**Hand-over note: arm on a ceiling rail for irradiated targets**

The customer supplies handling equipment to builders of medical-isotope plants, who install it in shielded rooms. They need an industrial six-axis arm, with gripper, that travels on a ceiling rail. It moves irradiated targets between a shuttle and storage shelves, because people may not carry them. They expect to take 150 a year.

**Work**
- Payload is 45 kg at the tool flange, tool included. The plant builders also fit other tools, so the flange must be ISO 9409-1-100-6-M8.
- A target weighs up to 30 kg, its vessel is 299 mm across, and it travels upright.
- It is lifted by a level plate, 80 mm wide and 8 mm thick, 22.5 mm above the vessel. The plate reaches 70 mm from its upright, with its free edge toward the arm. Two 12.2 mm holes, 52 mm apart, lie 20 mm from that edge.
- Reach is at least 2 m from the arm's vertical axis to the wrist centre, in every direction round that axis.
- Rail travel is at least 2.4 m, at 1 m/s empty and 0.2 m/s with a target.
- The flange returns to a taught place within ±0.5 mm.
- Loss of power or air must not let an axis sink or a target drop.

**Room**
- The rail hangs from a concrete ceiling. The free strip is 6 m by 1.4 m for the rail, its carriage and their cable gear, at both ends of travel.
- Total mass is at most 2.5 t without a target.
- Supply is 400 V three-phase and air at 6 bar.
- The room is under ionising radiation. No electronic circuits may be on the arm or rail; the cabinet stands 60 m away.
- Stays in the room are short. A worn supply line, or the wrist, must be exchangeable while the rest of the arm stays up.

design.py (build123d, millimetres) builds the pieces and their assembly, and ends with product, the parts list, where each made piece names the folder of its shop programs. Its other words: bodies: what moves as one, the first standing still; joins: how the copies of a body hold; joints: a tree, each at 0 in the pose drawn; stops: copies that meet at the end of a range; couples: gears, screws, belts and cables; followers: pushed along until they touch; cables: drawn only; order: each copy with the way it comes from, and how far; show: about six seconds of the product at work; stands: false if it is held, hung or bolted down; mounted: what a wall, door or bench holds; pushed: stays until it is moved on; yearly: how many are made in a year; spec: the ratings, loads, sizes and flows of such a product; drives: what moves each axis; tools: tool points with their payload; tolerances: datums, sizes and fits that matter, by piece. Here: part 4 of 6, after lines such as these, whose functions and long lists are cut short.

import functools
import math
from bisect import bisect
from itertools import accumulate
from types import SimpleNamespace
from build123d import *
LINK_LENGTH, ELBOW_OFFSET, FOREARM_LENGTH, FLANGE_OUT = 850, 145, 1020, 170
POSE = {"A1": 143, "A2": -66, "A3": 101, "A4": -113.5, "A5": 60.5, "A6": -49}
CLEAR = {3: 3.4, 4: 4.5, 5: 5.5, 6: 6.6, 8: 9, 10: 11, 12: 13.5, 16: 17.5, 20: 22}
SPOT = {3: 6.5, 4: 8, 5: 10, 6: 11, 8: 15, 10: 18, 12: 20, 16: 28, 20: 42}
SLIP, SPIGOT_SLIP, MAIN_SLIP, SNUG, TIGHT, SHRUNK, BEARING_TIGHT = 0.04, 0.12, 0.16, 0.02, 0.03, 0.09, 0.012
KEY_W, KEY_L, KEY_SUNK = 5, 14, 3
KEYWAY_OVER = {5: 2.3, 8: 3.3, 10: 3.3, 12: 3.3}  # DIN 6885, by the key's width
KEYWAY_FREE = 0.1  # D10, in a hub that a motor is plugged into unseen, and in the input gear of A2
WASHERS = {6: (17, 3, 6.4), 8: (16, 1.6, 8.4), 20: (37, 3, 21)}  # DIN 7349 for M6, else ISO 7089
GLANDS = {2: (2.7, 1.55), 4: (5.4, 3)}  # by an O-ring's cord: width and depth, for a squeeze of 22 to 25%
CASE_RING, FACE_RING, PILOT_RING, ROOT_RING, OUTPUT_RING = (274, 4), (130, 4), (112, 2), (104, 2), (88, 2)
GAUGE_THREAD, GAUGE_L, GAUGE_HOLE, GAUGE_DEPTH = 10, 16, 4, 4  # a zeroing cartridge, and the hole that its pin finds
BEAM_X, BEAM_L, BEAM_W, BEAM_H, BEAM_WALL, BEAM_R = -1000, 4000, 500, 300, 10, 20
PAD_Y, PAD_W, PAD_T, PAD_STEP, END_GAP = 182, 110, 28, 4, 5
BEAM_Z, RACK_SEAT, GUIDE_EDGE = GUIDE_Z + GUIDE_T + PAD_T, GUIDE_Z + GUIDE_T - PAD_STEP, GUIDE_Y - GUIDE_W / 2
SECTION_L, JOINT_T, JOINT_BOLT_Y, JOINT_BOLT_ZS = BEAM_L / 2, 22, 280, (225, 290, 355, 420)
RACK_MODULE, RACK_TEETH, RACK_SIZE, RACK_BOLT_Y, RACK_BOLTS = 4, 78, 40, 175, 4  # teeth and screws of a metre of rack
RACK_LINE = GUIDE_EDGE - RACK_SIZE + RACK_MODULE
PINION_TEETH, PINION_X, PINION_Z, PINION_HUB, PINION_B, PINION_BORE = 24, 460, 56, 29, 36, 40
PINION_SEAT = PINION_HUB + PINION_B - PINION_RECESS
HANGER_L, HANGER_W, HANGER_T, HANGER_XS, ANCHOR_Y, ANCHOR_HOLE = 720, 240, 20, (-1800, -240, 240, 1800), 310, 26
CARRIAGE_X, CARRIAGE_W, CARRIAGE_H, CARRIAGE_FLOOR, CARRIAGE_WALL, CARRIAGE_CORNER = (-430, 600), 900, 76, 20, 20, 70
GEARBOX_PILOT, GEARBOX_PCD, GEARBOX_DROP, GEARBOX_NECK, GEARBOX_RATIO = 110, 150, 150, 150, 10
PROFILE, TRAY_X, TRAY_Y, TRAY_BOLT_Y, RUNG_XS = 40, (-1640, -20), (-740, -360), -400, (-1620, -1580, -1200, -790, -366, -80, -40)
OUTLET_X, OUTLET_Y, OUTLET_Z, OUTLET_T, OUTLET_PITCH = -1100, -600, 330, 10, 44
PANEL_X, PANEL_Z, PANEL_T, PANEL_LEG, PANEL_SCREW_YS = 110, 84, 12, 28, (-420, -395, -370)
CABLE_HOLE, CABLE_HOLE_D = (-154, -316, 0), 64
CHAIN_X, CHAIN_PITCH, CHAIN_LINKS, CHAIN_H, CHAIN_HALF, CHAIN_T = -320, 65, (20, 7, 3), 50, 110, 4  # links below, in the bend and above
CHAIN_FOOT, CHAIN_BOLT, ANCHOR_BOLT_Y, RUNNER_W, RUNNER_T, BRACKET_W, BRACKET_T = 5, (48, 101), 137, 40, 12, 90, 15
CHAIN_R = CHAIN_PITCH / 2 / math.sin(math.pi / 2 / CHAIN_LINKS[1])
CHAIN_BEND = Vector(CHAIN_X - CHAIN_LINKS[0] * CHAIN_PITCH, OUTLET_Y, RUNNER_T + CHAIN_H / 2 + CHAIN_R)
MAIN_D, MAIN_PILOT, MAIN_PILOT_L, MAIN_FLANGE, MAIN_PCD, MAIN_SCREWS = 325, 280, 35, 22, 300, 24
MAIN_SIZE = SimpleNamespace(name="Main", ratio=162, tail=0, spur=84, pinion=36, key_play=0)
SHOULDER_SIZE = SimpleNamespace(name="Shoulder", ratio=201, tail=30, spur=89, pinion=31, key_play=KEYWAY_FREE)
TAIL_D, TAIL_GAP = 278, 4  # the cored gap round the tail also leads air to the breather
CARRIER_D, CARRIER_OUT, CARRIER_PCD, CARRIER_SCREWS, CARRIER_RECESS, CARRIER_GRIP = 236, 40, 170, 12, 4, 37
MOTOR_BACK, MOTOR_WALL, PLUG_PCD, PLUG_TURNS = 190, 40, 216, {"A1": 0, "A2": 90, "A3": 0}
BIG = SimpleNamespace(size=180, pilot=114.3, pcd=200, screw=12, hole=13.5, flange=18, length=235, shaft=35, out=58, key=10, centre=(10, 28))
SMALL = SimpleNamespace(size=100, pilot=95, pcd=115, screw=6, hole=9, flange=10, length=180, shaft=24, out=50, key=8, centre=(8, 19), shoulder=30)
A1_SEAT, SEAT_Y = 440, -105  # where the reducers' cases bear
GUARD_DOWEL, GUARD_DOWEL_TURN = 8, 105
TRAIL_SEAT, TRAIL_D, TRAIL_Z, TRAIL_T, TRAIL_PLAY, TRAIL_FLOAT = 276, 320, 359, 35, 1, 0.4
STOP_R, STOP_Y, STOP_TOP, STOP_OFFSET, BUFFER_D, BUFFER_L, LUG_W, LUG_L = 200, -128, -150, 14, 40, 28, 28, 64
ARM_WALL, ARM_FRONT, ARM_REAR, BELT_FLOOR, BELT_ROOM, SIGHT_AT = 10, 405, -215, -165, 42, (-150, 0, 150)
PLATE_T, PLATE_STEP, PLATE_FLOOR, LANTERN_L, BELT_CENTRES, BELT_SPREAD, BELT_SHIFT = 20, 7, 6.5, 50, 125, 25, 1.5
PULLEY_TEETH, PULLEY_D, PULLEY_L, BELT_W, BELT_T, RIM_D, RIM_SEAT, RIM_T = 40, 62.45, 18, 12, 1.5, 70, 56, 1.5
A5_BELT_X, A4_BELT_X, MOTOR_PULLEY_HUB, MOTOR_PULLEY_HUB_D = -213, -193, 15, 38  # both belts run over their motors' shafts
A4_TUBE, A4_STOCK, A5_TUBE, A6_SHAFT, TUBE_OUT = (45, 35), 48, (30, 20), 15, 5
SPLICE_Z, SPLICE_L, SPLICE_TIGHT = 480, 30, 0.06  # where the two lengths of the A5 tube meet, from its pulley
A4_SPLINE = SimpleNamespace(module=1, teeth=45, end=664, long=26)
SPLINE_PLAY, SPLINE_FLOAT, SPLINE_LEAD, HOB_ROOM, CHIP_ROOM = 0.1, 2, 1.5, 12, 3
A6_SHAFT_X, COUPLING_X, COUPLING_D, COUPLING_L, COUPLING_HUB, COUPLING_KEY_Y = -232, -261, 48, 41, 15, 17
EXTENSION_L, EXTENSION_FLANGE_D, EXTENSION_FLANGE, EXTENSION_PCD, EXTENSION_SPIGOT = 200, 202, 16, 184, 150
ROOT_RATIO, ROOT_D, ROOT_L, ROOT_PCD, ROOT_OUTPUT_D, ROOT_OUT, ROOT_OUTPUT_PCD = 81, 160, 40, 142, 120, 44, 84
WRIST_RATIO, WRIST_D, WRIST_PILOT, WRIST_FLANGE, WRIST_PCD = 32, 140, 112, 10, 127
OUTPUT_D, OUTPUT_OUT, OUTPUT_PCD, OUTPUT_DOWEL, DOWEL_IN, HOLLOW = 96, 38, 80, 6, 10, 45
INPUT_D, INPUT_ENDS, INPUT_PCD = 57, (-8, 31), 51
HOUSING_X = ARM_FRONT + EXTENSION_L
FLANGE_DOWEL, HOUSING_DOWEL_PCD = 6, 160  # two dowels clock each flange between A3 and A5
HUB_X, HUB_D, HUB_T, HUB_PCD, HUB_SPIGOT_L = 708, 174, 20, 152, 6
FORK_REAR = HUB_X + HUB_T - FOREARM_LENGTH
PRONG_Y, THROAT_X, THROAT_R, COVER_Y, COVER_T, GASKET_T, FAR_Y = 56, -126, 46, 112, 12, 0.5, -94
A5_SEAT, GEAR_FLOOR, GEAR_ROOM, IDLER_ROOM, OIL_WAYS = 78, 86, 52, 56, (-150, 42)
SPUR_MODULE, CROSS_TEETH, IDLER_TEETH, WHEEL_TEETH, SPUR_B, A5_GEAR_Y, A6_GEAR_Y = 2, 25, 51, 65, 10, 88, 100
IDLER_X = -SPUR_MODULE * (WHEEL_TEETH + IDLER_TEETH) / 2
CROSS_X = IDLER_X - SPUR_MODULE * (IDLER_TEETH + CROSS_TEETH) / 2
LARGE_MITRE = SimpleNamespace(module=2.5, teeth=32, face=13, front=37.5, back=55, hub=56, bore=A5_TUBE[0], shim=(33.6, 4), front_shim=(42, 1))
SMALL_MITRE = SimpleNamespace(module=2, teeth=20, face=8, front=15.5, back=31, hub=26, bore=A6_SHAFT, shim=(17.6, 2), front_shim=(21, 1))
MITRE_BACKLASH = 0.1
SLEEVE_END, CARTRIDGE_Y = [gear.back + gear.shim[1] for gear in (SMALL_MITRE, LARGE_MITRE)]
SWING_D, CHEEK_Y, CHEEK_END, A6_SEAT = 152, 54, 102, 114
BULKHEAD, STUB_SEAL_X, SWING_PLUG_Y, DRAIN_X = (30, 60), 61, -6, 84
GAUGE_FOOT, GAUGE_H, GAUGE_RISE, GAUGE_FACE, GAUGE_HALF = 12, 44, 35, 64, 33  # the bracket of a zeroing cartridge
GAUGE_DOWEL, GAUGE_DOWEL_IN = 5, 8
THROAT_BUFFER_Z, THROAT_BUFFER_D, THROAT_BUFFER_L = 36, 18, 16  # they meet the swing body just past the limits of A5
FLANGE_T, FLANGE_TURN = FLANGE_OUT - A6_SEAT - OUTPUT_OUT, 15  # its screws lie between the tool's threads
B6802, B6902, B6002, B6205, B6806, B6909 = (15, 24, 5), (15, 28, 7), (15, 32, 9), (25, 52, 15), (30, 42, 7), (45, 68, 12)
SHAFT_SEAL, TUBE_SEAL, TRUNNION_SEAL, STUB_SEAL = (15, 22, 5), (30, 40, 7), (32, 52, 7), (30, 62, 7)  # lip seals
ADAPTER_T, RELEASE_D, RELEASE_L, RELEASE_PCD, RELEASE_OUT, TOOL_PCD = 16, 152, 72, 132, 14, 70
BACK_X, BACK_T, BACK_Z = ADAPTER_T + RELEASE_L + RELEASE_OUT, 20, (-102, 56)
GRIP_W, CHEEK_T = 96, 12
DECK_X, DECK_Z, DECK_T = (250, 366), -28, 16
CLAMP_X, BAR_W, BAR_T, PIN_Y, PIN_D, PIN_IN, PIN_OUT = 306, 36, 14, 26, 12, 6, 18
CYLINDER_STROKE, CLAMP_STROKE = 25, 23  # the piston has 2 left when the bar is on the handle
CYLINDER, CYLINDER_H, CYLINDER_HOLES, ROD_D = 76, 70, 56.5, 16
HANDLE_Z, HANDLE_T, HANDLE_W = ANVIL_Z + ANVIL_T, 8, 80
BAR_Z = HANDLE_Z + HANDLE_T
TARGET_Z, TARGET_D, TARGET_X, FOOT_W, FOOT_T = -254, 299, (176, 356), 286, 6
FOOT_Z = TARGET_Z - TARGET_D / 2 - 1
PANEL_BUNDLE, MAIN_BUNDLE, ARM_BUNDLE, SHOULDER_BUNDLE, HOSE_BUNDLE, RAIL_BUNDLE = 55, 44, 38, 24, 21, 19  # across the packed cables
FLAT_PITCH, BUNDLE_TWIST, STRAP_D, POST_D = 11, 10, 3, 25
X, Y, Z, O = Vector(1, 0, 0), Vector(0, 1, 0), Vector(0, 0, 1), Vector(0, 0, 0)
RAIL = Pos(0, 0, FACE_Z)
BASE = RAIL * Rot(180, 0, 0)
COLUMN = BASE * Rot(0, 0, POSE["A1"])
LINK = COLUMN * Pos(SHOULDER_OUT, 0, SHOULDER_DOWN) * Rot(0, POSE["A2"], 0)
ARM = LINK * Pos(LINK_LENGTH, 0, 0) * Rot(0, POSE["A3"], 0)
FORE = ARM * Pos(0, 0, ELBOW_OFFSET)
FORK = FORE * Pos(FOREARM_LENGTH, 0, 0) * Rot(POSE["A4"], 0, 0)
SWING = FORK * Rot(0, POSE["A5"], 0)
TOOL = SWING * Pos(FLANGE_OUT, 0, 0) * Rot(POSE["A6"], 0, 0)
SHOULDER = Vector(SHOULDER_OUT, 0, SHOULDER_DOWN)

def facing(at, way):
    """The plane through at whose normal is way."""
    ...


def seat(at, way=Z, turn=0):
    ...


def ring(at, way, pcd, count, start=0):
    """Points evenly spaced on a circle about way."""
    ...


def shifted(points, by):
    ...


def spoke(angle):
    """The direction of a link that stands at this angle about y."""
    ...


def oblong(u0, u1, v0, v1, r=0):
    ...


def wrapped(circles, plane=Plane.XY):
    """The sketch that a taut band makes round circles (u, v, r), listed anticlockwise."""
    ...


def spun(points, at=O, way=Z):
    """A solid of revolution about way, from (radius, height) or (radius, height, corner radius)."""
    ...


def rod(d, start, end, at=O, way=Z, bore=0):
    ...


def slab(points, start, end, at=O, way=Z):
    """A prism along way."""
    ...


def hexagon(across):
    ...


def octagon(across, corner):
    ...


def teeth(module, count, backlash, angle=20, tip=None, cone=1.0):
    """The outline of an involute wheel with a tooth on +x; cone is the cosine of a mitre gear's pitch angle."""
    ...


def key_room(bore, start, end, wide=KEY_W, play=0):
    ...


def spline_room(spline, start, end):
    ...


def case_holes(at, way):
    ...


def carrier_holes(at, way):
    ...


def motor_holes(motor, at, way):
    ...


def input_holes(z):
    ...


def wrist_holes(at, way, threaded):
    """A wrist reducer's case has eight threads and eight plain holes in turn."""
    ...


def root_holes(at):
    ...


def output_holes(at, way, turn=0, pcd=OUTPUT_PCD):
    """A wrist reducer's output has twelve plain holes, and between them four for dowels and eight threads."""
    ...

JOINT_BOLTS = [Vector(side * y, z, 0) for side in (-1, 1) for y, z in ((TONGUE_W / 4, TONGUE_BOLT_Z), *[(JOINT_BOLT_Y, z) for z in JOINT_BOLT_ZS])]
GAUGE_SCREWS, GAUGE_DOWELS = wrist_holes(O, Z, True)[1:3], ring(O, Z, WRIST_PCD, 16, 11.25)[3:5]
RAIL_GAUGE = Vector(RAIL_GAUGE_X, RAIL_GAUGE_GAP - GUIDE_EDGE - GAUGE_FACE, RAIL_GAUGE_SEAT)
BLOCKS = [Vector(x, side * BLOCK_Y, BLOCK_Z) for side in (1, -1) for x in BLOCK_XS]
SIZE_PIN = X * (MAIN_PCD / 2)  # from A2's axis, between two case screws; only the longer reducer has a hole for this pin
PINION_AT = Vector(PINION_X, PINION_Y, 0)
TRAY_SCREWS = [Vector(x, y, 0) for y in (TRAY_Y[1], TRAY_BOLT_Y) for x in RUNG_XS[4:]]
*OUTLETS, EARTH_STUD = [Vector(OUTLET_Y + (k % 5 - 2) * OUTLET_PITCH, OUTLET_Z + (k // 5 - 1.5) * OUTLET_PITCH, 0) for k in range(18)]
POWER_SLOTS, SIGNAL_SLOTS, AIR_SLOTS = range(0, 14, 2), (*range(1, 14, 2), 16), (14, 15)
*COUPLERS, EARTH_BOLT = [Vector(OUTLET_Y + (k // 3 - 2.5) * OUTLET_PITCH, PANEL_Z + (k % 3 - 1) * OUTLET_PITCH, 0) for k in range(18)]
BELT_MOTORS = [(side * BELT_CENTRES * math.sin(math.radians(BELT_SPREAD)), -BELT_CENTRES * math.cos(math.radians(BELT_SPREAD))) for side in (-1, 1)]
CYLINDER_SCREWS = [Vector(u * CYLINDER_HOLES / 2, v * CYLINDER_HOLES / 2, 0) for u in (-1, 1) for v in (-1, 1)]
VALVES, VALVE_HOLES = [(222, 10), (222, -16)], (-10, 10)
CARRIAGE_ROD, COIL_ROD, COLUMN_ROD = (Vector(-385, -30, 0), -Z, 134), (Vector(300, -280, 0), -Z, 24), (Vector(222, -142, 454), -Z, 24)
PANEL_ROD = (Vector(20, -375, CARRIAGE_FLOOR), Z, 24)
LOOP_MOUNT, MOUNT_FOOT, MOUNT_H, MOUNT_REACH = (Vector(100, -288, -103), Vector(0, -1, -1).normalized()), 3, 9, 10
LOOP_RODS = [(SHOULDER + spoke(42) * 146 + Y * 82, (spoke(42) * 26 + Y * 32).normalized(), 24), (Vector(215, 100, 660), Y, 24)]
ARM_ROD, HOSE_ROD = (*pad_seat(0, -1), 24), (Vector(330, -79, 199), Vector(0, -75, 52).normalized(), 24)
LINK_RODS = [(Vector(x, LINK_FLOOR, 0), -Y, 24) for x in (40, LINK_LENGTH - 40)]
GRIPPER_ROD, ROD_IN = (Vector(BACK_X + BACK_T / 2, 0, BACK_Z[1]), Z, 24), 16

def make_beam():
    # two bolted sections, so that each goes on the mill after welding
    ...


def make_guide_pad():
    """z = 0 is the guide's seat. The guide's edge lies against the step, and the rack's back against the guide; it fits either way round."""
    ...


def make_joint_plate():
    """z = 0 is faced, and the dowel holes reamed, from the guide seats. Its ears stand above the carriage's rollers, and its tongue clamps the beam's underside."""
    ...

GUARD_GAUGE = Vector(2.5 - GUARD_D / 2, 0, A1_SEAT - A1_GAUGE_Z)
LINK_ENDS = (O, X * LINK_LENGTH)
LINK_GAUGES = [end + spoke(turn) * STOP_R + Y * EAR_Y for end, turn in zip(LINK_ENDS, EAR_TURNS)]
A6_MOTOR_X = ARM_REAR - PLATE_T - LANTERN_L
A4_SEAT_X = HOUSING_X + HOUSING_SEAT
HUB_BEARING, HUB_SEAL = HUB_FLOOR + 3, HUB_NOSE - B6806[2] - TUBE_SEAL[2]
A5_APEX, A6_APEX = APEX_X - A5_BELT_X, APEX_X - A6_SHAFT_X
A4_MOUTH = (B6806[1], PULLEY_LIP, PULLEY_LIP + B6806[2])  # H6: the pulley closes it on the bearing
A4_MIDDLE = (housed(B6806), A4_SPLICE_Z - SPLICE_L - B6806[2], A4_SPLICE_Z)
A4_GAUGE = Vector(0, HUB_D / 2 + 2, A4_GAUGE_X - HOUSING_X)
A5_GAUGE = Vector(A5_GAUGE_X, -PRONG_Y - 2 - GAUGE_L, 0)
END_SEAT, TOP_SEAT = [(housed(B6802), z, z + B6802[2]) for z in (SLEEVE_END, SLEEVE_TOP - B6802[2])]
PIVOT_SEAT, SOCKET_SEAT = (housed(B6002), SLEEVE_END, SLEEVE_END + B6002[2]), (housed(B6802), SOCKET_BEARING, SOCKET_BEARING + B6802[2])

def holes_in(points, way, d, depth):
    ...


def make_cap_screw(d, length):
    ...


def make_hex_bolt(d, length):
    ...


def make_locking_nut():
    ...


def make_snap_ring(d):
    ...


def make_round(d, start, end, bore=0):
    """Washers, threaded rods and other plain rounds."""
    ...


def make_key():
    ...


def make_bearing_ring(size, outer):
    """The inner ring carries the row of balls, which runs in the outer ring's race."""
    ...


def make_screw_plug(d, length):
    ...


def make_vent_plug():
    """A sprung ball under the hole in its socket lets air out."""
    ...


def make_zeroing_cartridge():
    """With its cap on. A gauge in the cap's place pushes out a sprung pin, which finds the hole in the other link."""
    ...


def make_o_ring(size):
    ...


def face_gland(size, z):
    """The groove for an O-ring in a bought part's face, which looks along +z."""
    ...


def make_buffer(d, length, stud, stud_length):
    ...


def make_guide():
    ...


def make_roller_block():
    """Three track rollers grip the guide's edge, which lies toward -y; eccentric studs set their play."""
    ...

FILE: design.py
def make_chain_anchor():
    """The drag chain's fixed end; z = 0 bears on the bracket."""
    r, inner = CHAIN_H / 2, CHAIN_HALF + 2 * CHAIN_T + 0.2
    with BuildPart() as p:
        add(slab(oblong(-r, r, -ANCHOR_BOLT_Y - 12, ANCHOR_BOLT_Y + 12, 6), -CHAIN_FOOT, 0))
        for way in (Y, -Y):
            low = -CHAIN_FOOT - 1 - CHAIN_H
            add(slab([(-r, low, r - 1), (r, low, r - 1), (r, 0), (-r, 0)], 0, CHAIN_T, way * (inner + CHAIN_T / 2) + Y * (CHAIN_T / 2), -Y))
        holes_in([Y * (side * ANCHOR_BOLT_Y) for side in (-1, 1)], Z, CLEAR[8], CHAIN_FOOT)
    return p.part


def make_gearbox_case():
    """z = 0 bears on the carriage; the motor comes in along x."""
    inlet = Z * -GEARBOX_DROP
    with BuildPart() as p:
        add(spun([(0, -250), (70, -250), (92, -236), (92, -60), (80, -48), (80, -30), (90, -26), (90, 0), (GEARBOX_PILOT / 2 - 0.02, 0), (GEARBOX_PILOT / 2 - 0.02, 14), (0, 14)]))
        add([rod(150, 0, GEARBOX_NECK - 26, inlet, X), slab(octagon(BIG.size, 12), GEARBOX_NECK - 26, GEARBOX_NECK, inlet, X)])
        add([rod(50.1, -200, 14), rod(56.2, 0, GEARBOX_NECK, inlet, X), rod(80.2, GEARBOX_NECK - 50.1, GEARBOX_NECK - 29.9, inlet, X), rod(BIG.pilot, GEARBOX_NECK - 6, GEARBOX_NECK, inlet, X)], mode=Mode.SUBTRACT)
        holes_in(motor_holes(BIG, inlet + X * GEARBOX_NECK, X), X, 12, 24)
        holes_in(ring(O, Z, GEARBOX_PCD, 4, 45), Z, 12, 24)
    return p.part


GEARBOX_END = PINION_Z + PINION_SEAT - 1


def make_gearbox_output():
    with BuildPart() as p:
        add([rod(50, -199.9, PINION_Z), rod(PINION_BORE, PINION_Z, GEARBOX_END)])
        add(slab(oblong(0, PINION_BORE / 2 + KEYWAY_OVER[12] - 0.3, -5.98, 5.98), PINION_Z + 4, GEARBOX_END - 4))
        holes_in([Z * GEARBOX_END], Z, 12, 28)
    return p.part


def motor_socket_hole(motor, start, end, play=0):
    add([rod(motor.shaft, start, end), key_room(motor.shaft, start, end, motor.key, play)], mode=Mode.SUBTRACT)


def make_gearbox_input():
    """With its bearing, which keeps it in the gearbox."""
    with BuildPart() as p:
        add([rod(56, 7, GEARBOX_NECK - 26), rod(80, 30, 50)])
        motor_socket_hole(BIG, 7, BIG.out, KEYWAY_FREE)
    return p.part


SOCKET_DS = (23, 17)  # power and resolver: neither plug goes on the other's socket


def sockets(motor):
    """The mouths of a motor's power and resolver sockets, which look along +y."""
    return [Vector(motor.size / 2 + 18, 24, -motor.length * f) for f in (0.6, 0.83)]


def make_motor_case(motor):
    s, long, across = motor.size, motor.length, motor.size - 4
    with BuildPart() as p:
        add([slab(octagon(s, 0.06 * s), -motor.flange, 0), rod(motor.pilot - SLIP, 0, 4)])
        add([slab(octagon(across, 0.3 * across), -0.7 * long, -motor.flange), slab(octagon(across - 6, 0.28 * across), -0.95 * long, -0.7 * long), rod(0.62 * s, -long, -0.95 * long)])
        for at, d in zip(sockets(motor), SOCKET_DS):
            add([slab(oblong(0.4 * s, at.X + 13, -13, 13, 4), at.Z - 13, at.Z + 13), rod(d, -12, 0, at, Y)])
        add([rod(0.84 * s, -0.64 * long, -0.13 * long), rod(0.76 * s, -0.92 * long, -0.69 * long), rod(motor.shaft + 0.1, -0.7 * long, 4)], mode=Mode.SUBTRACT)
        holes_in(motor_holes(motor, O, Z), Z, motor.hole, motor.flange)
        if motor is BIG:
            face_gland(FACE_RING, 0)
        else:
            add([rod(motor.shoulder + 0.1, -0.13 * long, 0), rod(MOTOR_PULLEY_HUB_D + 6, -1, 4)], mode=Mode.SUBTRACT)
    return p.part


def make_motor_stator(motor):
    return make_round(0.84 * motor.size, -0.61 * motor.length, -0.16 * motor.length, 0.52 * motor.size)


def make_motor_brake(motor):
    return make_round(0.76 * motor.size, -0.83 * motor.length, -0.69 * motor.length, motor.shaft + 1)


def make_motor_resolver(motor):
    return make_round(motor.shaft + 30, -0.92 * motor.length, -0.85 * motor.length, motor.shaft + 1)


def make_motor_rotor(motor):
    """With its magnets and its key."""
    with BuildPart() as p:
        add([rod(motor.shaft, -0.91 * motor.length, motor.out), rod(0.52 * motor.size - 1, -0.64 * motor.length + 0.1, -0.13 * motor.length - 0.1)])
        add(slab(oblong(0, motor.shaft / 2 + KEYWAY_OVER[motor.key] - 0.3, 0.02 - motor.key / 2, motor.key / 2 - 0.02), 9, motor.out - 3))
        if motor is SMALL:
            add(rod(motor.shoulder, -0.2 * motor.length, 0))
        holes_in([Z * motor.out], Z, *motor.centre)
    return p.part


PLUG_L = 44


def make_plug(d):
    r = d / 2
    with BuildPart() as p:
        add(spun([(r, -8), (r + 2, -8), (r + 2, 10), (r - 0.5, 12), (r - 0.5, 32), (r - 3.5, PLUG_L), (0, PLUG_L), (0, 0), (r, 0)]))
    return p.part


def make_bulkhead_connector(d):
    with BuildPart() as p:
        add([rod(d, -OUTLET_T - 10, 0), slab(hexagon(d + 6), 0, 6), rod(d + 2, 6, PLUG_L)])
    return p.part


@functools.cache
def make_coupler(d):
    """A feed-through, with the plug on each of its ends."""
    with BuildPart() as p:
        add([rod(d, -PANEL_T - 4, 0), slab(hexagon(d + 6), 0, 6), rod(d - 2, -PANEL_T - PLUG_L, PLUG_L)])
    return p.part


def make_grommet():
    with BuildPart() as p:
        add(spun(oblong(PANEL_BUNDLE / 2 + 1, CABLE_HOLE_D / 2, 0, CARRIAGE_FLOOR, 1)))
    return p.part


# A main reducer: z = 0 is its case's seat, and its carrier looks along +z
MAIN_BEARING, MAIN_BEARING_ZS, O_RING_Z, INPUT_TOP = (220, 256, 18), (-33, 4), -20, -50


def main_bearings(cases, size):
    rear, front = MAIN_BEARING_ZS
    return [case * Pos(0, 0, z) for case in cases for z in (rear - size.tail, front)]


def make_main_case(size):
    r, pilot, end = MAIN_D / 2, (MAIN_PILOT - MAIN_SLIP) / 2, -MAIN_PILOT_L - size.tail
    behind = [(TAIL_D / 2 - 1, end), (TAIL_D / 2, end + 1), (TAIL_D / 2, -MAIN_PILOT_L)] if size.tail else [(pilot - 1, end)]
    with BuildPart() as p:
        add(spun([(128, end), *behind, (pilot, 1 - MAIN_PILOT_L), (pilot, O_RING_Z - 2.7), (CASE_RING[0] / 2, O_RING_Z - 2.7), (CASE_RING[0] / 2, O_RING_Z + 2.7),
                  (pilot, O_RING_Z + 2.7), (pilot, 0), (r, 0), (r, MAIN_FLANGE, 1.5), (139, MAIN_FLANGE), (139, 32), (128, 32), (128, 4), (119, 4), (119, -15 - size.tail), (128, -15 - size.tail)]))
        holes_in(case_holes(O, Z), -Z, CLEAR[10], MAIN_FLANGE)
        if size.tail:
            holes_in([SIZE_PIN], -Z, GUARD_DOWEL + 1, MAIN_FLANGE)
    return p.part


def make_main_carrier(size):
    """With its three crankshafts and their spur gears."""
    r, end = (CARRIER_D - MAIN_SLIP) / 2, -48 - size.tail
    with BuildPart() as p:
        add(spun([(20, end), (104, end), (104, end + 15), (110, end + 15), (110, 22), (r, 22), (r, CARRIER_OUT - 1), (r - 1, CARRIER_OUT), (20, CARRIER_OUT)]))
        for at in ring(O, Z, 121, 3):
            add([rod(24, end - 6, end, at), rod(size.spur, end - 20, end - 6, at)])
        holes_in(carrier_holes(Z * CARRIER_OUT, Z), Z, 16, 30)
        face_gland(FACE_RING, CARRIER_OUT)
    return p.part


def make_main_input(size):
    end, top = BIG.out - MOTOR_BACK, INPUT_TOP - size.tail
    with BuildPart() as p:
        add([rod(56, 7 - MOTOR_BACK, end + 8), rod(size.pinion, end + 8, top)])
        motor_socket_hole(BIG, 7 - MOTOR_BACK, end, size.key_play)
        holes_in([Z * top], Z, CLEAR[10], top - end)
    return p.part


# The wrist's reducers: z = 0 is the back of the flange, and the output looks along +z
WRIST_BEARING, WRIST_BEARING_Z = (88, 108, 16), 12
ROOT_BEARING, ROOT_BEARING_Z, ROOT_THREAD = (100, 150, 20), 14, 12  # it takes 400 Nm of tilt at rest, and 1600 when the brake of A3 falls in

def make_root_case():
    r, pilot, race, z = ROOT_D / 2, WRIST_PILOT / 2 - SLIP / 2, ROOT_BEARING[1] / 2, ROOT_BEARING_Z
    with BuildPart() as p:
        add(spun([(52.4, -6), (pilot - 0.5, -6), (pilot, -5.5), (pilot, 0), (r, 0), (r, ROOT_L), (race, ROOT_L), (race, z), (race - 3, z), (race - 3, z - 1), (52.4, z - 1)]))
        holes_in(root_holes(O), -Z, 8, ROOT_THREAD)
    return p.part


def make_root_output():
    holes, shoulder = output_holes(Z * ROOT_OUT, Z, pcd=ROOT_OUTPUT_PCD), ROOT_BEARING_Z + ROOT_BEARING[2]
    with BuildPart() as p:
        add([rod(d, *zs, bore=57.2) for d, *zs in ((104, 0, ROOT_BEARING_Z), (ROOT_BEARING[0], ROOT_BEARING_Z, shoulder), (ROOT_OUTPUT_D - SLIP, shoulder, ROOT_OUT))])
        add(rod(68.2, 3.9, 14.1), mode=Mode.SUBTRACT)
        holes_in(holes.plain, Z, CLEAR[8], ROOT_OUT)
        holes_in(holes.dowels, Z, OUTPUT_DOWEL + SNUG, DOWEL_IN + 2)
        face_gland(ROOT_RING, ROOT_OUT)
    return p.part


def make_root_input():
    """With the eccentric's bearing, which keeps it in the reducer."""
    minor, (mouth, end) = A4_SPLINE.module * (A4_SPLINE.teeth - 2) / 2, INPUT_ENDS
    with BuildPart() as p:
        add([spun([(minor + SPLINE_LEAD, mouth), (INPUT_D / 2, mouth), (INPUT_D / 2, end), (minor, end), (minor, mouth + SPLINE_LEAD)]), rod(68, 4, 14, bore=INPUT_D - 1)])
        add(spline_room(A4_SPLINE, mouth, end), mode=Mode.SUBTRACT)
    return p.part


def make_wrist_case():
    r, pilot, race = WRIST_D / 2, WRIST_PILOT / 2 - SLIP / 2, WRIST_BEARING[1] / 2
    with BuildPart() as p:
        add(spun([(46.4, -6), (pilot - 0.5, -6), (pilot, -5.5), (pilot, 0), (r, 0), (r, WRIST_FLANGE), (pilot, WRIST_FLANGE), (pilot, 33.5), (pilot - 0.5, 34), (race, 34), (race, WRIST_BEARING_Z), (race - 3, WRIST_BEARING_Z), (race - 3, WRIST_BEARING_Z - 1), (46.4, WRIST_BEARING_Z - 1)]))
        holes_in(wrist_holes(O, Z, False), -Z, CLEAR[6], WRIST_FLANGE)
        holes_in(wrist_holes(O, Z, True), -Z, 6, WRIST_FLANGE)
        holes_in([at.rotate(Axis.Z, 90) for at in GAUGE_DOWELS], -Z, CLEAR[GAUGE_DOWEL], WRIST_FLANGE)
    return p.part


def make_wrist_output():
    holes, shoulder = output_holes(Z * OUTPUT_OUT, Z), WRIST_BEARING_Z + WRIST_BEARING[2]
    with BuildPart() as p:
        add([rod(d, *zs, bore=57.2) for d, *zs in ((92, 0, WRIST_BEARING_Z), (WRIST_BEARING[0], WRIST_BEARING_Z, shoulder), (OUTPUT_D - SLIP, shoulder, OUTPUT_OUT))])
        add(rod(68.2, 3.9, 14.1), mode=Mode.SUBTRACT)
        holes_in(holes.plain, Z, CLEAR[6], OUTPUT_OUT)
        holes_in(holes.threads, Z, 6, 18)
        holes_in(holes.dowels, Z, OUTPUT_DOWEL + SNUG, DOWEL_IN + 2)
        face_gland(OUTPUT_RING, OUTPUT_OUT)
    return p.part


def make_wrist_input():
    """With the eccentric's bearing, which keeps it in the reducer."""
    with BuildPart() as p:
        add([rod(INPUT_D, *INPUT_ENDS, bore=HOLLOW), rod(68, 4, 14, bore=INPUT_D - 1)])
        add(key_room(HOLLOW, *INPUT_ENDS), mode=Mode.SUBTRACT)
        holes_in(input_holes(INPUT_ENDS[0]), -Z, 3, 10)
    return p.part


def make_mitre_gear(gear):
    """The apex is the origin; z runs back to the hub."""
    # its spiral teeth are drawn straight
    r, m, side = gear.module * gear.teeth / 2, gear.module, math.sqrt(0.5)
    toe = 1 - gear.face * side / r
    tip, root = (r + m * side, r - m * side), (r - 1.25 * m * side, r + 1.25 * m * side)
    heel = (root[0] - m, root[1] + m)
    profile = [(gear.bore / 2, gear.front), (gear.front_shim[0] / 2 + 1, gear.front), (root[0] * toe, root[1] * toe), (tip[0] * toe, tip[1] * toe), tip, heel,
               (gear.hub / 2, heel[1]), (gear.hub / 2, gear.back), (gear.bore / 2, gear.back)]
    edge = teeth(m, gear.teeth, MITRE_BACKLASH, tip=r / side + 1.1 * m, cone=side)
    with BuildPart() as p:
        add(spun(profile))
        add(Solid.make_loft([Wire([e.transform_geometry(Matrix([[f, 0, 0, 0], [0, f, 0, 0], [0, 0, f, r * f], [0, 0, 0, 1]])) for e in edge.edges()]) for f in (0.55, 1.7)], ruled=True), mode=Mode.INTERSECT)
        add(key_room(gear.bore, 0, gear.back), mode=Mode.SUBTRACT)
    return p.part


def make_front_shim(gear):
    d, thick = gear.front_shim
    return make_round(d, gear.front - thick, gear.front, gear.bore + 0.1)


def make_belt():
    # drawn without its teeth
    with BuildPart() as p:
        for r, mode in ((PULLEY_D / 2 + BELT_T, Mode.ADD), (PULLEY_D / 2 + 0.02, Mode.SUBTRACT)):
            extrude(wrapped([(0, 0, r), (BELT_CENTRES, 0, r)]), BELT_W, dir=Z, mode=mode)
    return p.part


def make_coupling():
    reach = A6_MOTOR_X + SMALL.out - COUPLING_X
    with BuildPart() as p:
        add([rod(COUPLING_D, 0, COUPLING_HUB), rod(COUPLING_D - 8, COUPLING_HUB, COUPLING_L - COUPLING_HUB), rod(COUPLING_D, COUPLING_L - COUPLING_HUB, COUPLING_L)])
        for at in [Vector(0, -COUPLING_KEY_Y, z) for z in (COUPLING_HUB / 2, COUPLING_L - COUPLING_HUB / 2)]:  # the heads of its clamp screws
            add([rod(9, 9, 24, at, X), slab(hexagon(4), 6, 9, at, X)], mode=Mode.SUBTRACT)
        motor_socket_hole(SMALL, 0, reach)
        add(rod(A6_SHAFT, A6_SHAFT_X - COUPLING_X, COUPLING_L), mode=Mode.SUBTRACT)
    return p.part


RELEASE_PORT, ELBOW_H, ELBOW_L = (X.rotate(Axis.Z, 45) * (RELEASE_D / 2) + Z * 32, X.rotate(Axis.Z, 45)), 18, 20


def make_elbow_fitting():
    with BuildPart() as p:
        add([rod(5, -5, 0), slab(hexagon(10), 0, 5), spun([(0, 5), (6.5, 5), (6.5, ELBOW_H + 8, 2), (0, ELBOW_H + 8)]), rod(11, 0, ELBOW_L, Z * ELBOW_H, X)])
    return p.part


def make_release():
    """A spring-loaded collision release with its air port, switch and socket; z = 0 lies on the adapter."""
    r, top = RELEASE_D / 2, RELEASE_L + RELEASE_OUT
    with BuildPart() as p:
        add(spun([(0, -3), (29.98, -3), (29.98, 0), (r, 0), (r, 18), (r - 2, 19), (r - 2, 22), (r, 23), (r, RELEASE_L, 5), (56, RELEASE_L), (52, RELEASE_L + 5), (45, RELEASE_L + 5), (45, top), (19.98, top), (19.98, top + 3), (0, top + 3)]))
        add([slab(oblong(-18, 18, r - 6, r + 14, 3), 26, 60), rod(16, r + 14, r + 30, Z * 43, Y)])
        holes_in(ring(O, Z, RELEASE_PCD, 6, 30), -Z, CLEAR[6], RELEASE_L)
        holes_in(ring(Z * RELEASE_L, Z, RELEASE_PCD, 6, 30), Z, SPOT[6], RELEASE_L - 18)
        holes_in(ring(Z * top, Z, TOOL_PCD, 6), Z, 8, 20)
        holes_in([RELEASE_PORT[0]], RELEASE_PORT[1], 5, 6)
    return p.part


PISTON_Z, PISTON_T, PORT_ZS = 8, 12, (14, 56)


def make_cylinder():
    a = CYLINDER / 2
    with BuildPart() as p:
        add(slab(oblong(-a, a, -a, a, 7), 0, CYLINDER_H))
        for v in (-16, 0, 16):
            add([slab(oblong(a - 3, a, v - 2, v + 2), 0, CYLINDER_H), slab(oblong(v - 2, v + 2, a - 3, a), 0, CYLINDER_H), slab(oblong(v - 2, v + 2, -a, 3 - a), 0, CYLINDER_H)], mode=Mode.SUBTRACT)
        add([rod(63, PISTON_Z, PISTON_Z + PISTON_T + CYLINDER_STROKE), rod(ROD_D + 0.1, 0, PISTON_Z)], mode=Mode.SUBTRACT)
        add([rod(14, a, a + 16, Vector(0, 14, z), -X) for z in PORT_ZS] + [slab(oblong(-a - 6, -a, -22, -10), z - 10, z + 10) for z in PORT_ZS])
        holes_in(CYLINDER_SCREWS, -Z, CLEAR[6], CYLINDER_H)
        holes_in(shifted(CYLINDER_SCREWS, Z * CYLINDER_H), Z, SPOT[6], 12)
    return p.part


ROD_END = BAR_Z + BAR_T - DECK_Z - DECK_T


def make_piston():
    low = PISTON_Z + CYLINDER_STROKE - CLAMP_STROKE
    with BuildPart() as p:
        add([rod(62.9, low, low + PISTON_T), rod(ROD_D, ROD_END, low)])
        holes_in([Z * ROD_END], -Z, 8, 20)
    return p.part


def make_valve():
    with BuildPart() as p:
        add([slab(oblong(-16, 16, -10, 10, 2), 0, 18), rod(13, -28, 28, Z * 9, X)])
        holes_in([X * u for u in VALVE_HOLES], -Z, CLEAR[4], 18)
    return p.part


def clamp_rise(bore):
    return bore / 2 + 10


def make_cable_clamp(bore):
    """A lined pipe clamp on an M10 rod that ends at z = 0; its cables run along x."""
    # its two halves are drawn shut as one ring
    with BuildPart() as p:
        add(spun(oblong(bore / 2, bore / 2 + 7, -12, 12, 2), Z * clamp_rise(bore), X))
        add(rod(bore + 16, -6, 6, Z * clamp_rise(bore), X, bore=bore + 11), mode=Mode.SUBTRACT)  # the band lies between the lining's lips
        add(slab(hexagon(17), -12, 6))
        holes_in([O], Z, 10, 12)
    return p.part


def make_tie_mount():
    """A tie passes under its bridge; the cables run along x."""
    near, far = MOUNT_REACH - 5, MOUNT_REACH + 5
    with BuildPart() as p:
        add([slab(oblong(-6, far, -6, 6, 2), 0, MOUNT_FOOT), slab(oblong(near, far, -3, 3), 0, MOUNT_H)])
        add(slab(oblong(near + 2, far - 2, -3, 3), MOUNT_FOOT, MOUNT_H - 1.5), mode=Mode.SUBTRACT)
        holes_in([O], -Z, CLEAR[5], MOUNT_FOOT)
    return p.part


def make_cable_tie():
    """The head; the bundle lies toward -x."""
    # its strap is listed among the cables
    with BuildPart() as p:
        add(slab(oblong(-1.5, 4.5, -4, 4, 1), -4, 4))
    return p.part


# The target, about its vessel's axis, with x as on the gripper.
GUSSET_Y, WATER_Y, LOW_Z = (124, 136), 68, -104
TARGET_SOCKETS = [(105, -15), (98, -42), (56, -76)]
BOND_SCREW, BOND_STUD = Vector(TARGET_X[1] + 11, 32, 130), Vector(TARGET_X[1] + 16, 68, -4)  # the ends of its earth lead


def make_target():
    r, (rear, front), foot = TARGET_D / 2, TARGET_X, FOOT_Z - TARGET_Z
    top, valve = HANDLE_Z - TARGET_Z, front + 56
    with BuildPart() as p:
        add(spun([(0, rear), (r, rear, 30), (r, front - 20), (r - 2, front - 19), (r - 2, front), (62, front), (58, front + 24), (73, front + 24), (73, front + 38), (64, front + 38), (64, valve), (0, valve)], O, X))
        # gate valve with its flange, stem and eye
        extrude(wrapped([(0, 0, 75), (0, 122, 62)], facing(X * valve, X)), 26, dir=X)
        face = valve + 58
        holes_in([X * (valve + 26)], X, 210, 3)
        add(spun([(43, valve + 23), (72, valve + 23), (72, face, 2), (50, face), (50, face - 3), (48, face - 3), (48, face + 16, 2), (41, face + 16), (41, valve + 26), (43, valve + 26)], O, X))
        heads = [at for at in ring(X * face, X, 126, 4) if at.Z < 1]
        holes_in(heads, X, 10, 7)
        add([seat(at - X * 7, X) * make_cap_screw(5, 8) for at in heads])
        add([rod(28, 176, 210, X * (valve + 13)), rod(12, 210, 224, X * (valve + 13)), slab(oblong(-13, 13, 220, 292, 7), valve + 5, valve + 21, O, X)])
        extrude(wrapped([(0, 256, 7), (0, 276, 7)], facing(X * valve, X)), 26, dir=X, mode=Mode.SUBTRACT)
        for d, depth in ((10, 3), (4, 10)):
            holes_in([Vector(valve + 27, 0, 200), Vector(valve + 21, 0, 232)], X, d, depth)
        # bracket for the gripper
        add(slab([(front, r - 40), (front + 8, r - 40), (front + 8, top + HANDLE_T, 10), (CLAMP_X - 20, top + HANDLE_T), (CLAMP_X - 20, top), (front, top, 2)], -HANDLE_W / 2, HANDLE_W / 2, O, -Y))
        holes_in([Vector(CLAMP_X, side * PIN_Y, top) for side in (-1, 1)], -Z, PIN_D + 0.2, HANDLE_T)
        add([seat(BOND_SCREW - X * 3, X) * make_cap_screw(6, 8), seat(BOND_STUD - Y * 3, Y) * make_cap_screw(6, 12)])
        # gussets with their screwed tabs, and the water connectors
        for side in (-1, 1):
            y0, y1 = sorted(-side * y for y in GUSSET_Y)
            add(slab([(front - 4, foot), (front + 78, foot), (front + 24, 22), (front - 4, 22)], y0, y1, O, -Y))
            add([rod(d, y0, y1, Vector(front + x, 0, z), -Y) for x, z, d in ((32, -116, 40), (23, -68, 24), (17, -34, 15))], mode=Mode.SUBTRACT)
            add(slab(oblong(front - 22, front + 10, -30, 30, 2), *sorted((-side * GUSSET_Y[1], -side * (r + 4))), O, -Y))
            add([seat((front - 10, side * (r + 2), z), Y * side) * make_cap_screw(6, 8) for z in (-20, 20)])
            add(seat((front + 31, side * sum(GUSSET_Y) / 2, 0), X) * make_cap_screw(5, 8))
            add([slab(hexagon(28), front - 1, front + 40, Vector(0, side * WATER_Y, LOW_Z), X), rod(22, front + 40, front + 96, Vector(0, side * WATER_Y, LOW_Z), X, bore=12)])
            add(rod(25, front + 52, front + 56, Vector(0, side * WATER_Y, LOW_Z), X, bore=12))
        holes_in([Vector(front, y, z) for y, z in TARGET_SOCKETS], X, 17, 14)
    return p.part


def make_target_foot():
    rear, front = TARGET_X
    with BuildPart() as p:
        add(slab(oblong(rear - 6, front + 90, -FOOT_W / 2, FOOT_W / 2, 8), -FOOT_T, 0))
        for side in (-1, 1):
            add(slab(oblong(rear + 10, rear + 60, side * 124 - 8, side * 124 + 8), 0, 40))
        holes_in([Vector(x, y, 0) for x in (front - 36, front + 44) for y in (-70, 0, 70)], Z, 48, FOOT_T)
    return p.part


def make_target_terminal():
    with BuildPart() as p:
        add([slab(oblong(-30, 30, -16, 16, 3), 0, 44, O, X), rod(26, 44, 48, Y * 12, X), rod(18, 48, 90, Y * 12, X)])
    return p.part


def make_target_busbar():
    with BuildPart() as p:
        add([slab(oblong(-12, 12, -30, 30, 3), 0, 44, O, X), slab(oblong(-8, 8, -46, -30), 0, 24, O, X)])
    return p.part


# ================================================================ places
def way_in(frame, way):
    """A direction of a link, seen in the room."""
    return (frame * Pos(way)).position - frame.position


def spot(frame, at):
    return (frame * Pos(Vector(at))).position


def screws(frame, points, way, d, length, make=make_cap_screw):
    return [frame * seat(p, way) * make(d, length) for p in points]


def bearing(places, size, outer):
    return [place * make_bearing_ring(size, outer) for place in places]


def key_on(place, d, z):
    return place * Pos(d / 2 - KEY_SUNK, 0, z) * make_key()


def snapped(place, *rings):
    return [place * seat(Z * z, Z * side) * make_snap_ring(d) for d, z, side in rings]


def face_ring(place, size, z):
    """An O-ring in the gland of a face that looks along +z."""
    return place * Pos(0, 0, z - GLANDS[size[1]][1] / 2) * make_o_ring(size)


CASES = [COLUMN * seat(Z * A1_SEAT, -Z), COLUMN * seat(SHOULDER + Y * SEAT_Y, -Y), ARM * seat(Y * SEAT_Y, -Y)]
CARRIERS = [BASE * seat(Z * A1_SEAT, -Z), *[LINK * seat(end + Y * SEAT_Y, -Y) for end in LINK_ENDS]]
INPUTS = [case * Rot(0, 0, turn) for case, turn in zip(CASES, (180, 90, 90))]
TRAIL = BASE * Pos(0, 0, TRAIL_Z + TRAIL_FLOAT - 0.05)
GEARBOX = RAIL * Pos(PINION_AT)
BIG_MOTORS = [*[place * Pos(0, 0, -MOTOR_BACK) for place in INPUTS], GEARBOX * seat(Vector(GEARBOX_NECK, 0, -GEARBOX_DROP), -X, 90)]
RACK_GAP = (PINION_X - BEAM_X) % (RACK_MODULE * math.pi)
PINION = GEARBOX * Rot(0, 0, 90 + math.degrees(RACK_GAP / (RACK_MODULE * PINION_TEETH / 2)))
SIDES = [RAIL * Pos(BEAM_X, 0, 0) * Rot(0, 0, turn) for turn in (0, 180)]
RACKS = SIDES[0] * Pos(0, RACK_LINE, RACK_SEAT - RACK_SIZE)
JOINTS, HANGERS = [side * seat(O, X) for side in SIDES], [SIDES[0] * Pos(x, 0, BEAM_Z + BEAM_H) for x in HANGER_XS]
BLOCK_PLACES = [RAIL * Pos(at) * Rot(0, 0, 0 if at.Y > 0 else 180) for at in BLOCKS]
ENDS = [side * seat(X * (BEAM_L / 2), X) for side in SIDES]
PLATE = FORE * seat(X * (ARM_REAR - PLATE_T), X)
LANTERN = FORE * seat(X * A6_MOTOR_X, X)
SMALL_MOTORS = [PLATE * Pos(*BELT_MOTORS[0], PLATE_STEP) * Rot(0, 0, -90), PLATE * Pos(*BELT_MOTORS[1], PLATE_STEP), LANTERN * Rot(0, 0, 90)]
MOTORS = [(place, BIG) for place in BIG_MOTORS] + [(place, SMALL) for place in SMALL_MOTORS]
A4_DRIVE = FORE * seat(X * A4_BELT_X, X)
LARGE_APEX = FORK * seat(X * CROSS_X, -X, 180 / LARGE_MITRE.teeth)
SMALL_APEX = FORK * seat(X * CROSS_X, -X, 180 / SMALL_MITRE.teeth)
A5_DRIVE = LARGE_APEX * Pos(0, 0, A5_APEX) * Rot(180, 0, 0)
A6_DRIVE = SMALL_APEX * Pos(0, 0, A6_APEX) * Rot(180, 0, 0)
CROSS, IDLER, PIVOT = [FORK * seat(X * x, Y) for x in (CROSS_X, IDLER_X, 0)]
IDLERS = [IDLER * Pos(0, 0, A5_GEAR_Y), IDLER * Pos(0, 0, A6_GEAR_Y + SPUR_B) * Rot(180, 0, 0)]
STUB = SWING * seat(O, X, POSE["A5"] + 180 / SMALL_MITRE.teeth)
HUB = FORK * seat(X * (HUB_X - FOREARM_LENGTH), X)
HOUSING, EXTENSION = FORE * seat(X * HOUSING_X, X), FORE * seat(X * ARM_FRONT, X)
ROOT_CASE, ROOT_OUTPUT = FORE * seat(X * A4_SEAT_X, X), FORK * seat(X * (A4_SEAT_X - FOREARM_LENGTH), X)
WRIST_CASES = [FORK * seat(Y * A5_SEAT, -Y), SWING * seat(X * A6_SEAT, X)]
WRIST_OUTPUTS = [SWING * seat(Y * A5_SEAT, -Y), TOOL * seat(X * (A6_SEAT - FLANGE_OUT), X, FLANGE_TURN)]
WRIST_INPUTS = [WRIST_CASES[0], STUB * Pos(0, 0, A6_SEAT)]
CLOCKED = [(EXTENSION, EXTENSION_PCD), (HOUSING, HOUSING_DOWEL_PCD), (HUB * Pos(0, 0, HUB_T), HUB_PCD)]
TRUNNION, FLANGE = FORK * seat(Y * FAR_Y, Y), TOOL * seat(O, X)
BACK, RAM, BAR = TOOL * seat(X * BACK_X, X, 90), TOOL * Pos(CLAMP_X, 0, DECK_Z + DECK_T), TOOL * Pos(CLAMP_X, 0, BAR_Z)
VALVE_PLACES = [TOOL * seat(Vector(x, GRIP_W / 2 + CHEEK_T, z), Y) for x, z in VALVES]
TARGET = TOOL * Pos(0, 0, TARGET_Z)
LARGE_GEARS, SMALL_GEARS = (LARGE_APEX, CROSS), (SMALL_APEX, CROSS, PIVOT, STUB)
SEALED_PILOTS = [FORK * seat(X * FORK_REAR, -X), FORK * seat(Y * (A5_SEAT - WRIST_FLANGE), Y), WRIST_CASES[1]]
GAUGE_BRACKETS = [RAIL * Pos(RAIL_GAUGE), WRIST_CASES[1] * Pos(0, 0, WRIST_FLANGE) * Rot(0, 0, 90)]
ON_RAIL, ON_A6 = [place * seat((0, GAUGE_FACE + GAUGE_L, GAUGE_RISE), Y) for place in GAUGE_BRACKETS]
GAUGES = [CASES[0] * seat(GUARD_GAUGE, -X), *[LINK * seat(at, -Y) for at in LINK_GAUGES], HOUSING * seat(A4_GAUGE, Y), FORK * seat(A5_GAUGE, -Y), ON_A6, ON_RAIL]
SWING_BEARINGS = [SWING * seat(Y * (TRUNNION_SEAL[2] - CHEEK_Y), Y), STUB * Pos(0, 0, BULKHEAD[1] - B6205[2])]
SMALL_BEARINGS = [A5_DRIVE * Pos(0, 0, -TUBE_OUT), A5_DRIVE * Pos(0, 0, SPLICE_Z + SPLICE_L),
                  *[axis * Pos(0, 0, z) for axis, (_, z, _) in ((LARGE_APEX, SOCKET_SEAT), (LARGE_APEX, END_SEAT), (CROSS, END_SEAT), (CROSS, TOP_SEAT), (PIVOT, TOP_SEAT))]]
SLEEVE_BEARINGS = [LARGE_APEX * Pos(0, 0, CARTRIDGE_Y), CROSS * Pos(0, 0, CARTRIDGE_Y), CROSS * Pos(0, 0, GEAR_FLOOR - B6806[2]), HUB * Pos(0, 0, HUB_BEARING),
                   *[A4_DRIVE * Pos(0, 0, z) for _, z, _ in (A4_MOUTH, A4_MIDDLE)]]
MAIN_BEARINGS, SHOULDER_BEARINGS = main_bearings(CASES[::2], MAIN_SIZE), main_bearings([CASES[1]], SHOULDER_SIZE)
RODS = [(RAIL, CARRIAGE_ROD, 80), (COLUMN, COLUMN_ROD, -66), *[(LINK, stand, 0) for stand in LINK_RODS], (ARM, ARM_ROD, 45), (ARM, HOSE_ROD, 90), (TOOL, GRIPPER_ROD, 90), (RAIL, COIL_ROD, 0),
        *[(COLUMN, stand, -10) for stand in LOOP_RODS], (RAIL, PANEL_ROD, 0)]
CLAMPS = [frame * seat(at + way * long, way, turn) for frame, (at, way, long), turn in RODS]
CLAMP_BORES = (MAIN_BUNDLE,) * 2 + (ARM_BUNDLE,) * 3 + (HOSE_BUNDLE,) * 3 + (SHOULDER_BUNDLE,) * 2 + (PANEL_BUNDLE,)
MOUNT = LINK * seat(*LOOP_MOUNT, -50)
# What leads a bundle along its x axis: the clamps, the tie mount and the grommet
GRIPS = [*[place * Pos(0, 0, clamp_rise(bore)) for place, bore in zip(CLAMPS, CLAMP_BORES)], MOUNT * Pos(MOUNT_REACH, 0, MOUNT_H + SHOULDER_BUNDLE / 2),
         RAIL * Pos(Vector(CABLE_HOLE) + Z * (CARRIAGE_FLOOR / 2)) * Rot(0, 90, 0)]
*CLAMP_EYES, MOUNT_EYE, GROMMET_EYE = EYES = [place.position for place in GRIPS]
OUTLET, PANEL = [RAIL * seat(X * x, X) for x in (OUTLET_X, PANEL_X)]
ELBOW = FLANGE * Pos(0, 0, ADAPTER_T) * seat(*RELEASE_PORT, -90)
TRAY_BOLTS = [Vector(x, y, 0) for y in TRAY_Y for x in RUNG_XS if Vector(x, y, 0) not in TRAY_SCREWS]


# ================================================================ cable runs: (body, point in the room)
def run(body, frame, *points):
    return [(body, spot(frame, p)) for p in points]

# Side by side in the drag chain: (body, point, way). The chain's bend moves at half the carriage's speed, but is given to the carriage
IN_CHAIN = [(body, spot(RAIL, CHAIN_BEND + X * x + spoke(angle) * CHAIN_R), spoke(angle - 90))
            for body, x, angle in (("rail", CHAIN_LINKS[2] * CHAIN_PITCH, 270), *[("carriage", 0, angle) for angle in (270, 225, 180, 135, 90)], ("carriage", CHAIN_LINKS[0] * CHAIN_PITCH, 90))]
# The arm's harness runs from the panel over the carriage's floor, and down through it
OFF_PANEL = run("carriage", RAIL, (335, -550, 105), (375, -465, 122), (275, -380, 118)) + [("carriage", CLAMP_EYES[10])] + run("carriage", RAIL, (-100, -350, 85)) + [("carriage", GROMMET_EYE)]
# 1150 mm lie free between the clamps of carriage and column; A1 takes up 1020 at its far limit.
TO_SHOULDER = (OFF_PANEL + run("carriage", RAIL, (-185, -303, -75), (-255, -275, -130), (-340, -180, -165)) + [("carriage", CLAMP_EYES[0])]
               + run("carriage", RAIL, (-375, 120, -180), (-335, 280, -185), (-310, 335, -255), (-310, 235, -325))
               + run("column", COLUMN, (225, 257, 375), (300, 150, 412), (292, -5, 400)) + [("column", CLAMP_EYES[1])] + run("column", COLUMN, (180, -265, 440), (245, -325, 580)))
TO_LINK = TO_SHOULDER + run("link arm", LINK, (-75, -325, 0))
TO_ELBOW = (TO_LINK + [("link arm", CLAMP_EYES[2])] + run("link arm", LINK, (170, -250, 0), (425, -268, 0), (680, -250, 0)) + [("link arm", CLAMP_EYES[3])]
            + run("link arm", LINK, (935, -340, 8), (1150, -385, 54), (1380, -410, 95), (1535, -372, 67), (1628, -287, 9), (1596, -190, -67)) + run("forearm", ARM, (-20, -136, 595), (15, -130, 460)))
TO_FOREARM = TO_ELBOW + run("forearm", ARM, (105, -105, 335)) + [("forearm", CLAMP_EYES[4])]
TO_WRIST_MOTORS = TO_FOREARM + run("forearm", ARM, (205, 65, 325), (135, 165, 385), (20, 200, 400))
# This loop leaves the bundle at their last tie. 620 mm bow out free between the tie mount and the clamp behind the drum; A2 takes up 560 at its far limit.
# The points of a free length are given to the link at its nearer end
ROUND_SHOULDER = (TO_LINK + run("link arm", LINK, (25, -345, -50)) + [("link arm", MOUNT_EYE)] + run("link arm", LINK, (190, -240, -225)) + run("column", COLUMN, (665, -85, 850), (580, 35, 765))
                  + [("column", CLAMP_EYES[8])] + run("column", COLUMN, (350, 152, 652)) + [("column", CLAMP_EYES[9])])
TO_RAIL_MOTOR = (OFF_PANEL + run("carriage", RAIL, (-140, -310, -110), (-125, -320, -245), (0, -320, -270), (150, -325, -255), (320, -310, -290), (450, -290, -150)) + [("carriage", CLAMP_EYES[7])]
                 + run("carriage", RAIL, (165, -270, -140), (290, -255, -265), (480, -240, -205), (630, -200, -270)))
TO_GRIPPER = (TO_FOREARM + run("forearm", ARM, (255, -15, 292), (305, -70, 272)) + [("forearm", CLAMP_EYES[5])] + run("forearm", ARM, (385, -165, 165), (500, -135, 235), (555, -45, 400), (555, 90, 520), (625, 190, 610), (800, 330, 570))
              + run("fork", FORE, (1000, 350, 190)) + run("gripper", TOOL, (-70, -230, 100), (70, -110, 110)) + [("gripper", CLAMP_EYES[6])])
# Places of the cables, packed so that they touch: power and resolver of A3 to A6, A1, A2 and the rail, two hoses, the gripper's signals, earth
SLOTS = [(5.5, 0), (-9.5, 2), (-11.5, 11.5), (-2.5, 6.5), (-2, 16), (-15.5, -4), (8, 11), (-17.5, 3.5), (16, 3.5), (9, -15.5), (14.5, -7.5), (-4, -17.5),
         (0, 27.5), (9.5, 24.5), (-8, -9.5), (2, -10), (-3.5, -2.5), (3.5, -19)]
PACKED = {**{across: [Vector(at) - middle for at in SLOTS] for across, middle in ((PANEL_BUNDLE, (0.5, 5.5)), (MAIN_BUNDLE, O), (ARM_BUNDLE, (-2.5, 3)), (HOSE_BUNDLE, (-3.5, -8)))},
          SHOULDER_BUNDLE: {8: X * 5.5, 9: Y * -8, 10: X * -5.5, 11: Y * 8}, RAIL_BUNDLE: {12: X * -4, 13: X * 5.5}}
GREY, HOSE = "grey plastic", "#1560d0 plastic"
LINES = [{"d": d, "finish": finish} for d, finish in [(11, GREY), (8, GREY)] * len(MOTORS) + [(10, HOSE)] * len(AIR_SLOTS) + [(7, GREY), (5, "#9ab020 plastic")]]
CHAIN_STARTS, CHAIN_ENDS = [[*shifted(places, Z * -PLUG_L), earth - Z * (WASHERS[8][1] + 8)] for places, earth in ((OUTLETS, EARTH_STUD), (COUPLERS, EARTH_BOLT))]
HARNESS_STARTS = [*shifted(COUPLERS, Z * (PANEL_T + PLUG_L)), EARTH_BOLT + Z * (25 - WASHERS[8][1])]


def heading(points, k):
    return ((points[k + 1] - points[k]).normalized() + ((points[k] - points[k - 1]).normalized() if k else X)).normalized()


def girth(path, k):
    """How thick the bundle is at a point of a run."""
    if k < len(OFF_PANEL):
        return PANEL_BUNDLE
    if path is TO_RAIL_MOTOR:
        return RAIL_BUNDLE
    if k < len(TO_LINK):
        return MAIN_BUNDLE
    return SHOULDER_BUNDLE if path is ROUND_SHOULDER else HOSE_BUNDLE if path is TO_GRIPPER and k >= len(TO_FOREARM) else ARM_BUNDLE


TIED = [(path, k) for path, points in ((TO_WRIST_MOTORS, (2, 7, 8, 10, 11, 12, 14, 15, 16, 20, *range(27, 35), 36, 37)), (TO_RAIL_MOTOR, (8,)), (TO_GRIPPER, (37, 41))) for k in points]
TIES = [(path[k][0], Location(Plane(path[k][1], x_dir=way * way.Z - Z, z_dir=way)), (girth(path, k) + STRAP_D) / 2) for path, k in TIED for way in [heading([p for _, p in path], k)]]
TIES.append(("link arm", GRIPS[-2] * seat(Z * -1, X), (SHOULDER_BUNDLE + STRAP_D) / 2 + 1))  # round the loop and the bridge of its mount


def chained(slot):
    """One line of the drag chain, from its plug on the beam to its plug on the carriage."""
    flat = [(body, p + Y * ((slot - (len(SLOTS) - 1) / 2) * FLAT_PITCH), way) for body, p, way in IN_CHAIN]
    return line(slot, [("rail", spot(OUTLET, CHAIN_STARTS[slot]), -X), *flat, ("carriage", spot(PANEL, CHAIN_ENDS[slot]), X)])


def line(slot, points):
    return {**LINES[slot], "through": [[body, list(p), list(way)] for body, p, way in points]}


def laid(path, slot, tail):
    """One line of the arm's harness: its plug on the carriage, its place in the bundle along path, then tail, the last of which has its own direction."""
    points, across = [p for _, p in path] + [tail[0][1]], Z
    out = [("carriage", spot(PANEL, HARNESS_STARTS[slot]), X)]
    for k, (body, p) in enumerate(path):
        way, offset = heading(points, k), PACKED[girth(path, k)][slot]
        if p in EYES:
            axis = way_in(GRIPS[EYES.index(p)], X)
            way = axis * math.copysign(1, axis.dot(way))
        across = (across - way * across.dot(way)).normalized()
        if body == "link arm":
            across = across.rotate(Axis(O, way), BUNDLE_TWIST)
        out.append((body, p + across * offset.X + way.cross(across) * offset.Y, way))
    for k, (body, p, *given) in enumerate(tail):
        out.append((body, p, given[0] if given else ((tail[k + 1][1] - p).normalized() + (p - out[-1][1]).normalized()).normalized()))
    return line(slot, out)


def motor_cables(path, slot, body, motor, frame, *via):
    """The power and brake cable and the resolver cable of one motor."""
    place, size = MOTORS[motor]
    return [laid(path, slot + k, [(body, spot(frame, p) + way_in(place, Z) * (8 - 16 * k)) for p in via] + [(body, spot(place, at + Y * PLUG_L), way_in(place, -Y))])
            for k, at in enumerate(sockets(size))]


def strap(body, place, radius):
    """A tie's strap, from one side of its head round the bundle to the other."""
    turns = [place * Rot(0, 0, 7 + 346 * k / 8) for k in range(9)]
    return {"d": STRAP_D, "finish": "white plastic", "through": [[body, list(spot(turn, X * radius)), list(way_in(turn, Y))] for turn in turns]}


def short_cable(d, finish, *points):
    return {"d": d, "finish": finish, "through": [["gripper", list(spot(TOOL, p)), list(way_in(TOOL, way))] for p, way in points]}


if __name__ == "__main__":
    guide, block, oil_plug, tie, zeroing_cartridge = make_guide(), make_roller_block(), make_screw_plug(12, 10), make_cable_tie(), make_zeroing_cartridge()
    main_case, main_carrier, main_input, locking_nut = make_main_case(MAIN_SIZE), make_main_carrier(MAIN_SIZE), make_main_input(MAIN_SIZE), make_locking_nut()
    wrist_case, wrist_output, wrist_input, vent_plug = make_wrist_case(), make_wrist_output(), make_wrist_input(), make_vent_plug()
    large_mitre, small_mitre, belt = make_mitre_gear(LARGE_MITRE), make_mitre_gear(SMALL_MITRE), make_belt()
    big_case, big_rotor, small_case, small_rotor = make_motor_case(BIG), make_motor_rotor(BIG), make_motor_case(SMALL), make_motor_rotor(SMALL)
    (power_plug, resolver_plug), power_connector, connector = [make_plug(d) for d in SOCKET_DS], make_bulkhead_connector(25), make_bulkhead_connector(20)
    (main_clamp, cable_clamp, hose_clamp, loop_clamp), valve = map(make_cable_clamp, (MAIN_BUNDLE, ARM_BUNDLE, HOSE_BUNDLE, SHOULDER_BUNDLE)), make_valve()
    stop_buffer, throat_buffer = make_buffer(BUFFER_D, BUFFER_L, 8, 12), make_buffer(THROAT_BUFFER_D, THROAT_BUFFER_L, 5, 7)
    main_seal = make_round(256, 24, 32, CARRIER_D - MAIN_SLIP)
    assembly = Compound(children=[
        *[side * Pos((SECTION_L + JOINT_T) / 2, 0, BEAM_Z + BEAM_H / 2) * make_beam() for side in SIDES],  # Beam
        *[side * Pos(SECTION_L / 2, 0, 0) * Rot(0, 0, turn) * Pos(0, PAD_Y, BEAM_Z - PAD_T) * make_guide_pad() for side in SIDES for turn in (0, 180)],  # Guide pad
        *[place * make_joint_plate() for place in JOINTS],  # Joint plate
        *screws(JOINTS[0], shifted(JOINT_BOLTS, Z * JOINT_T), Z, 16, 65, make_hex_bolt),  # Joint bolt
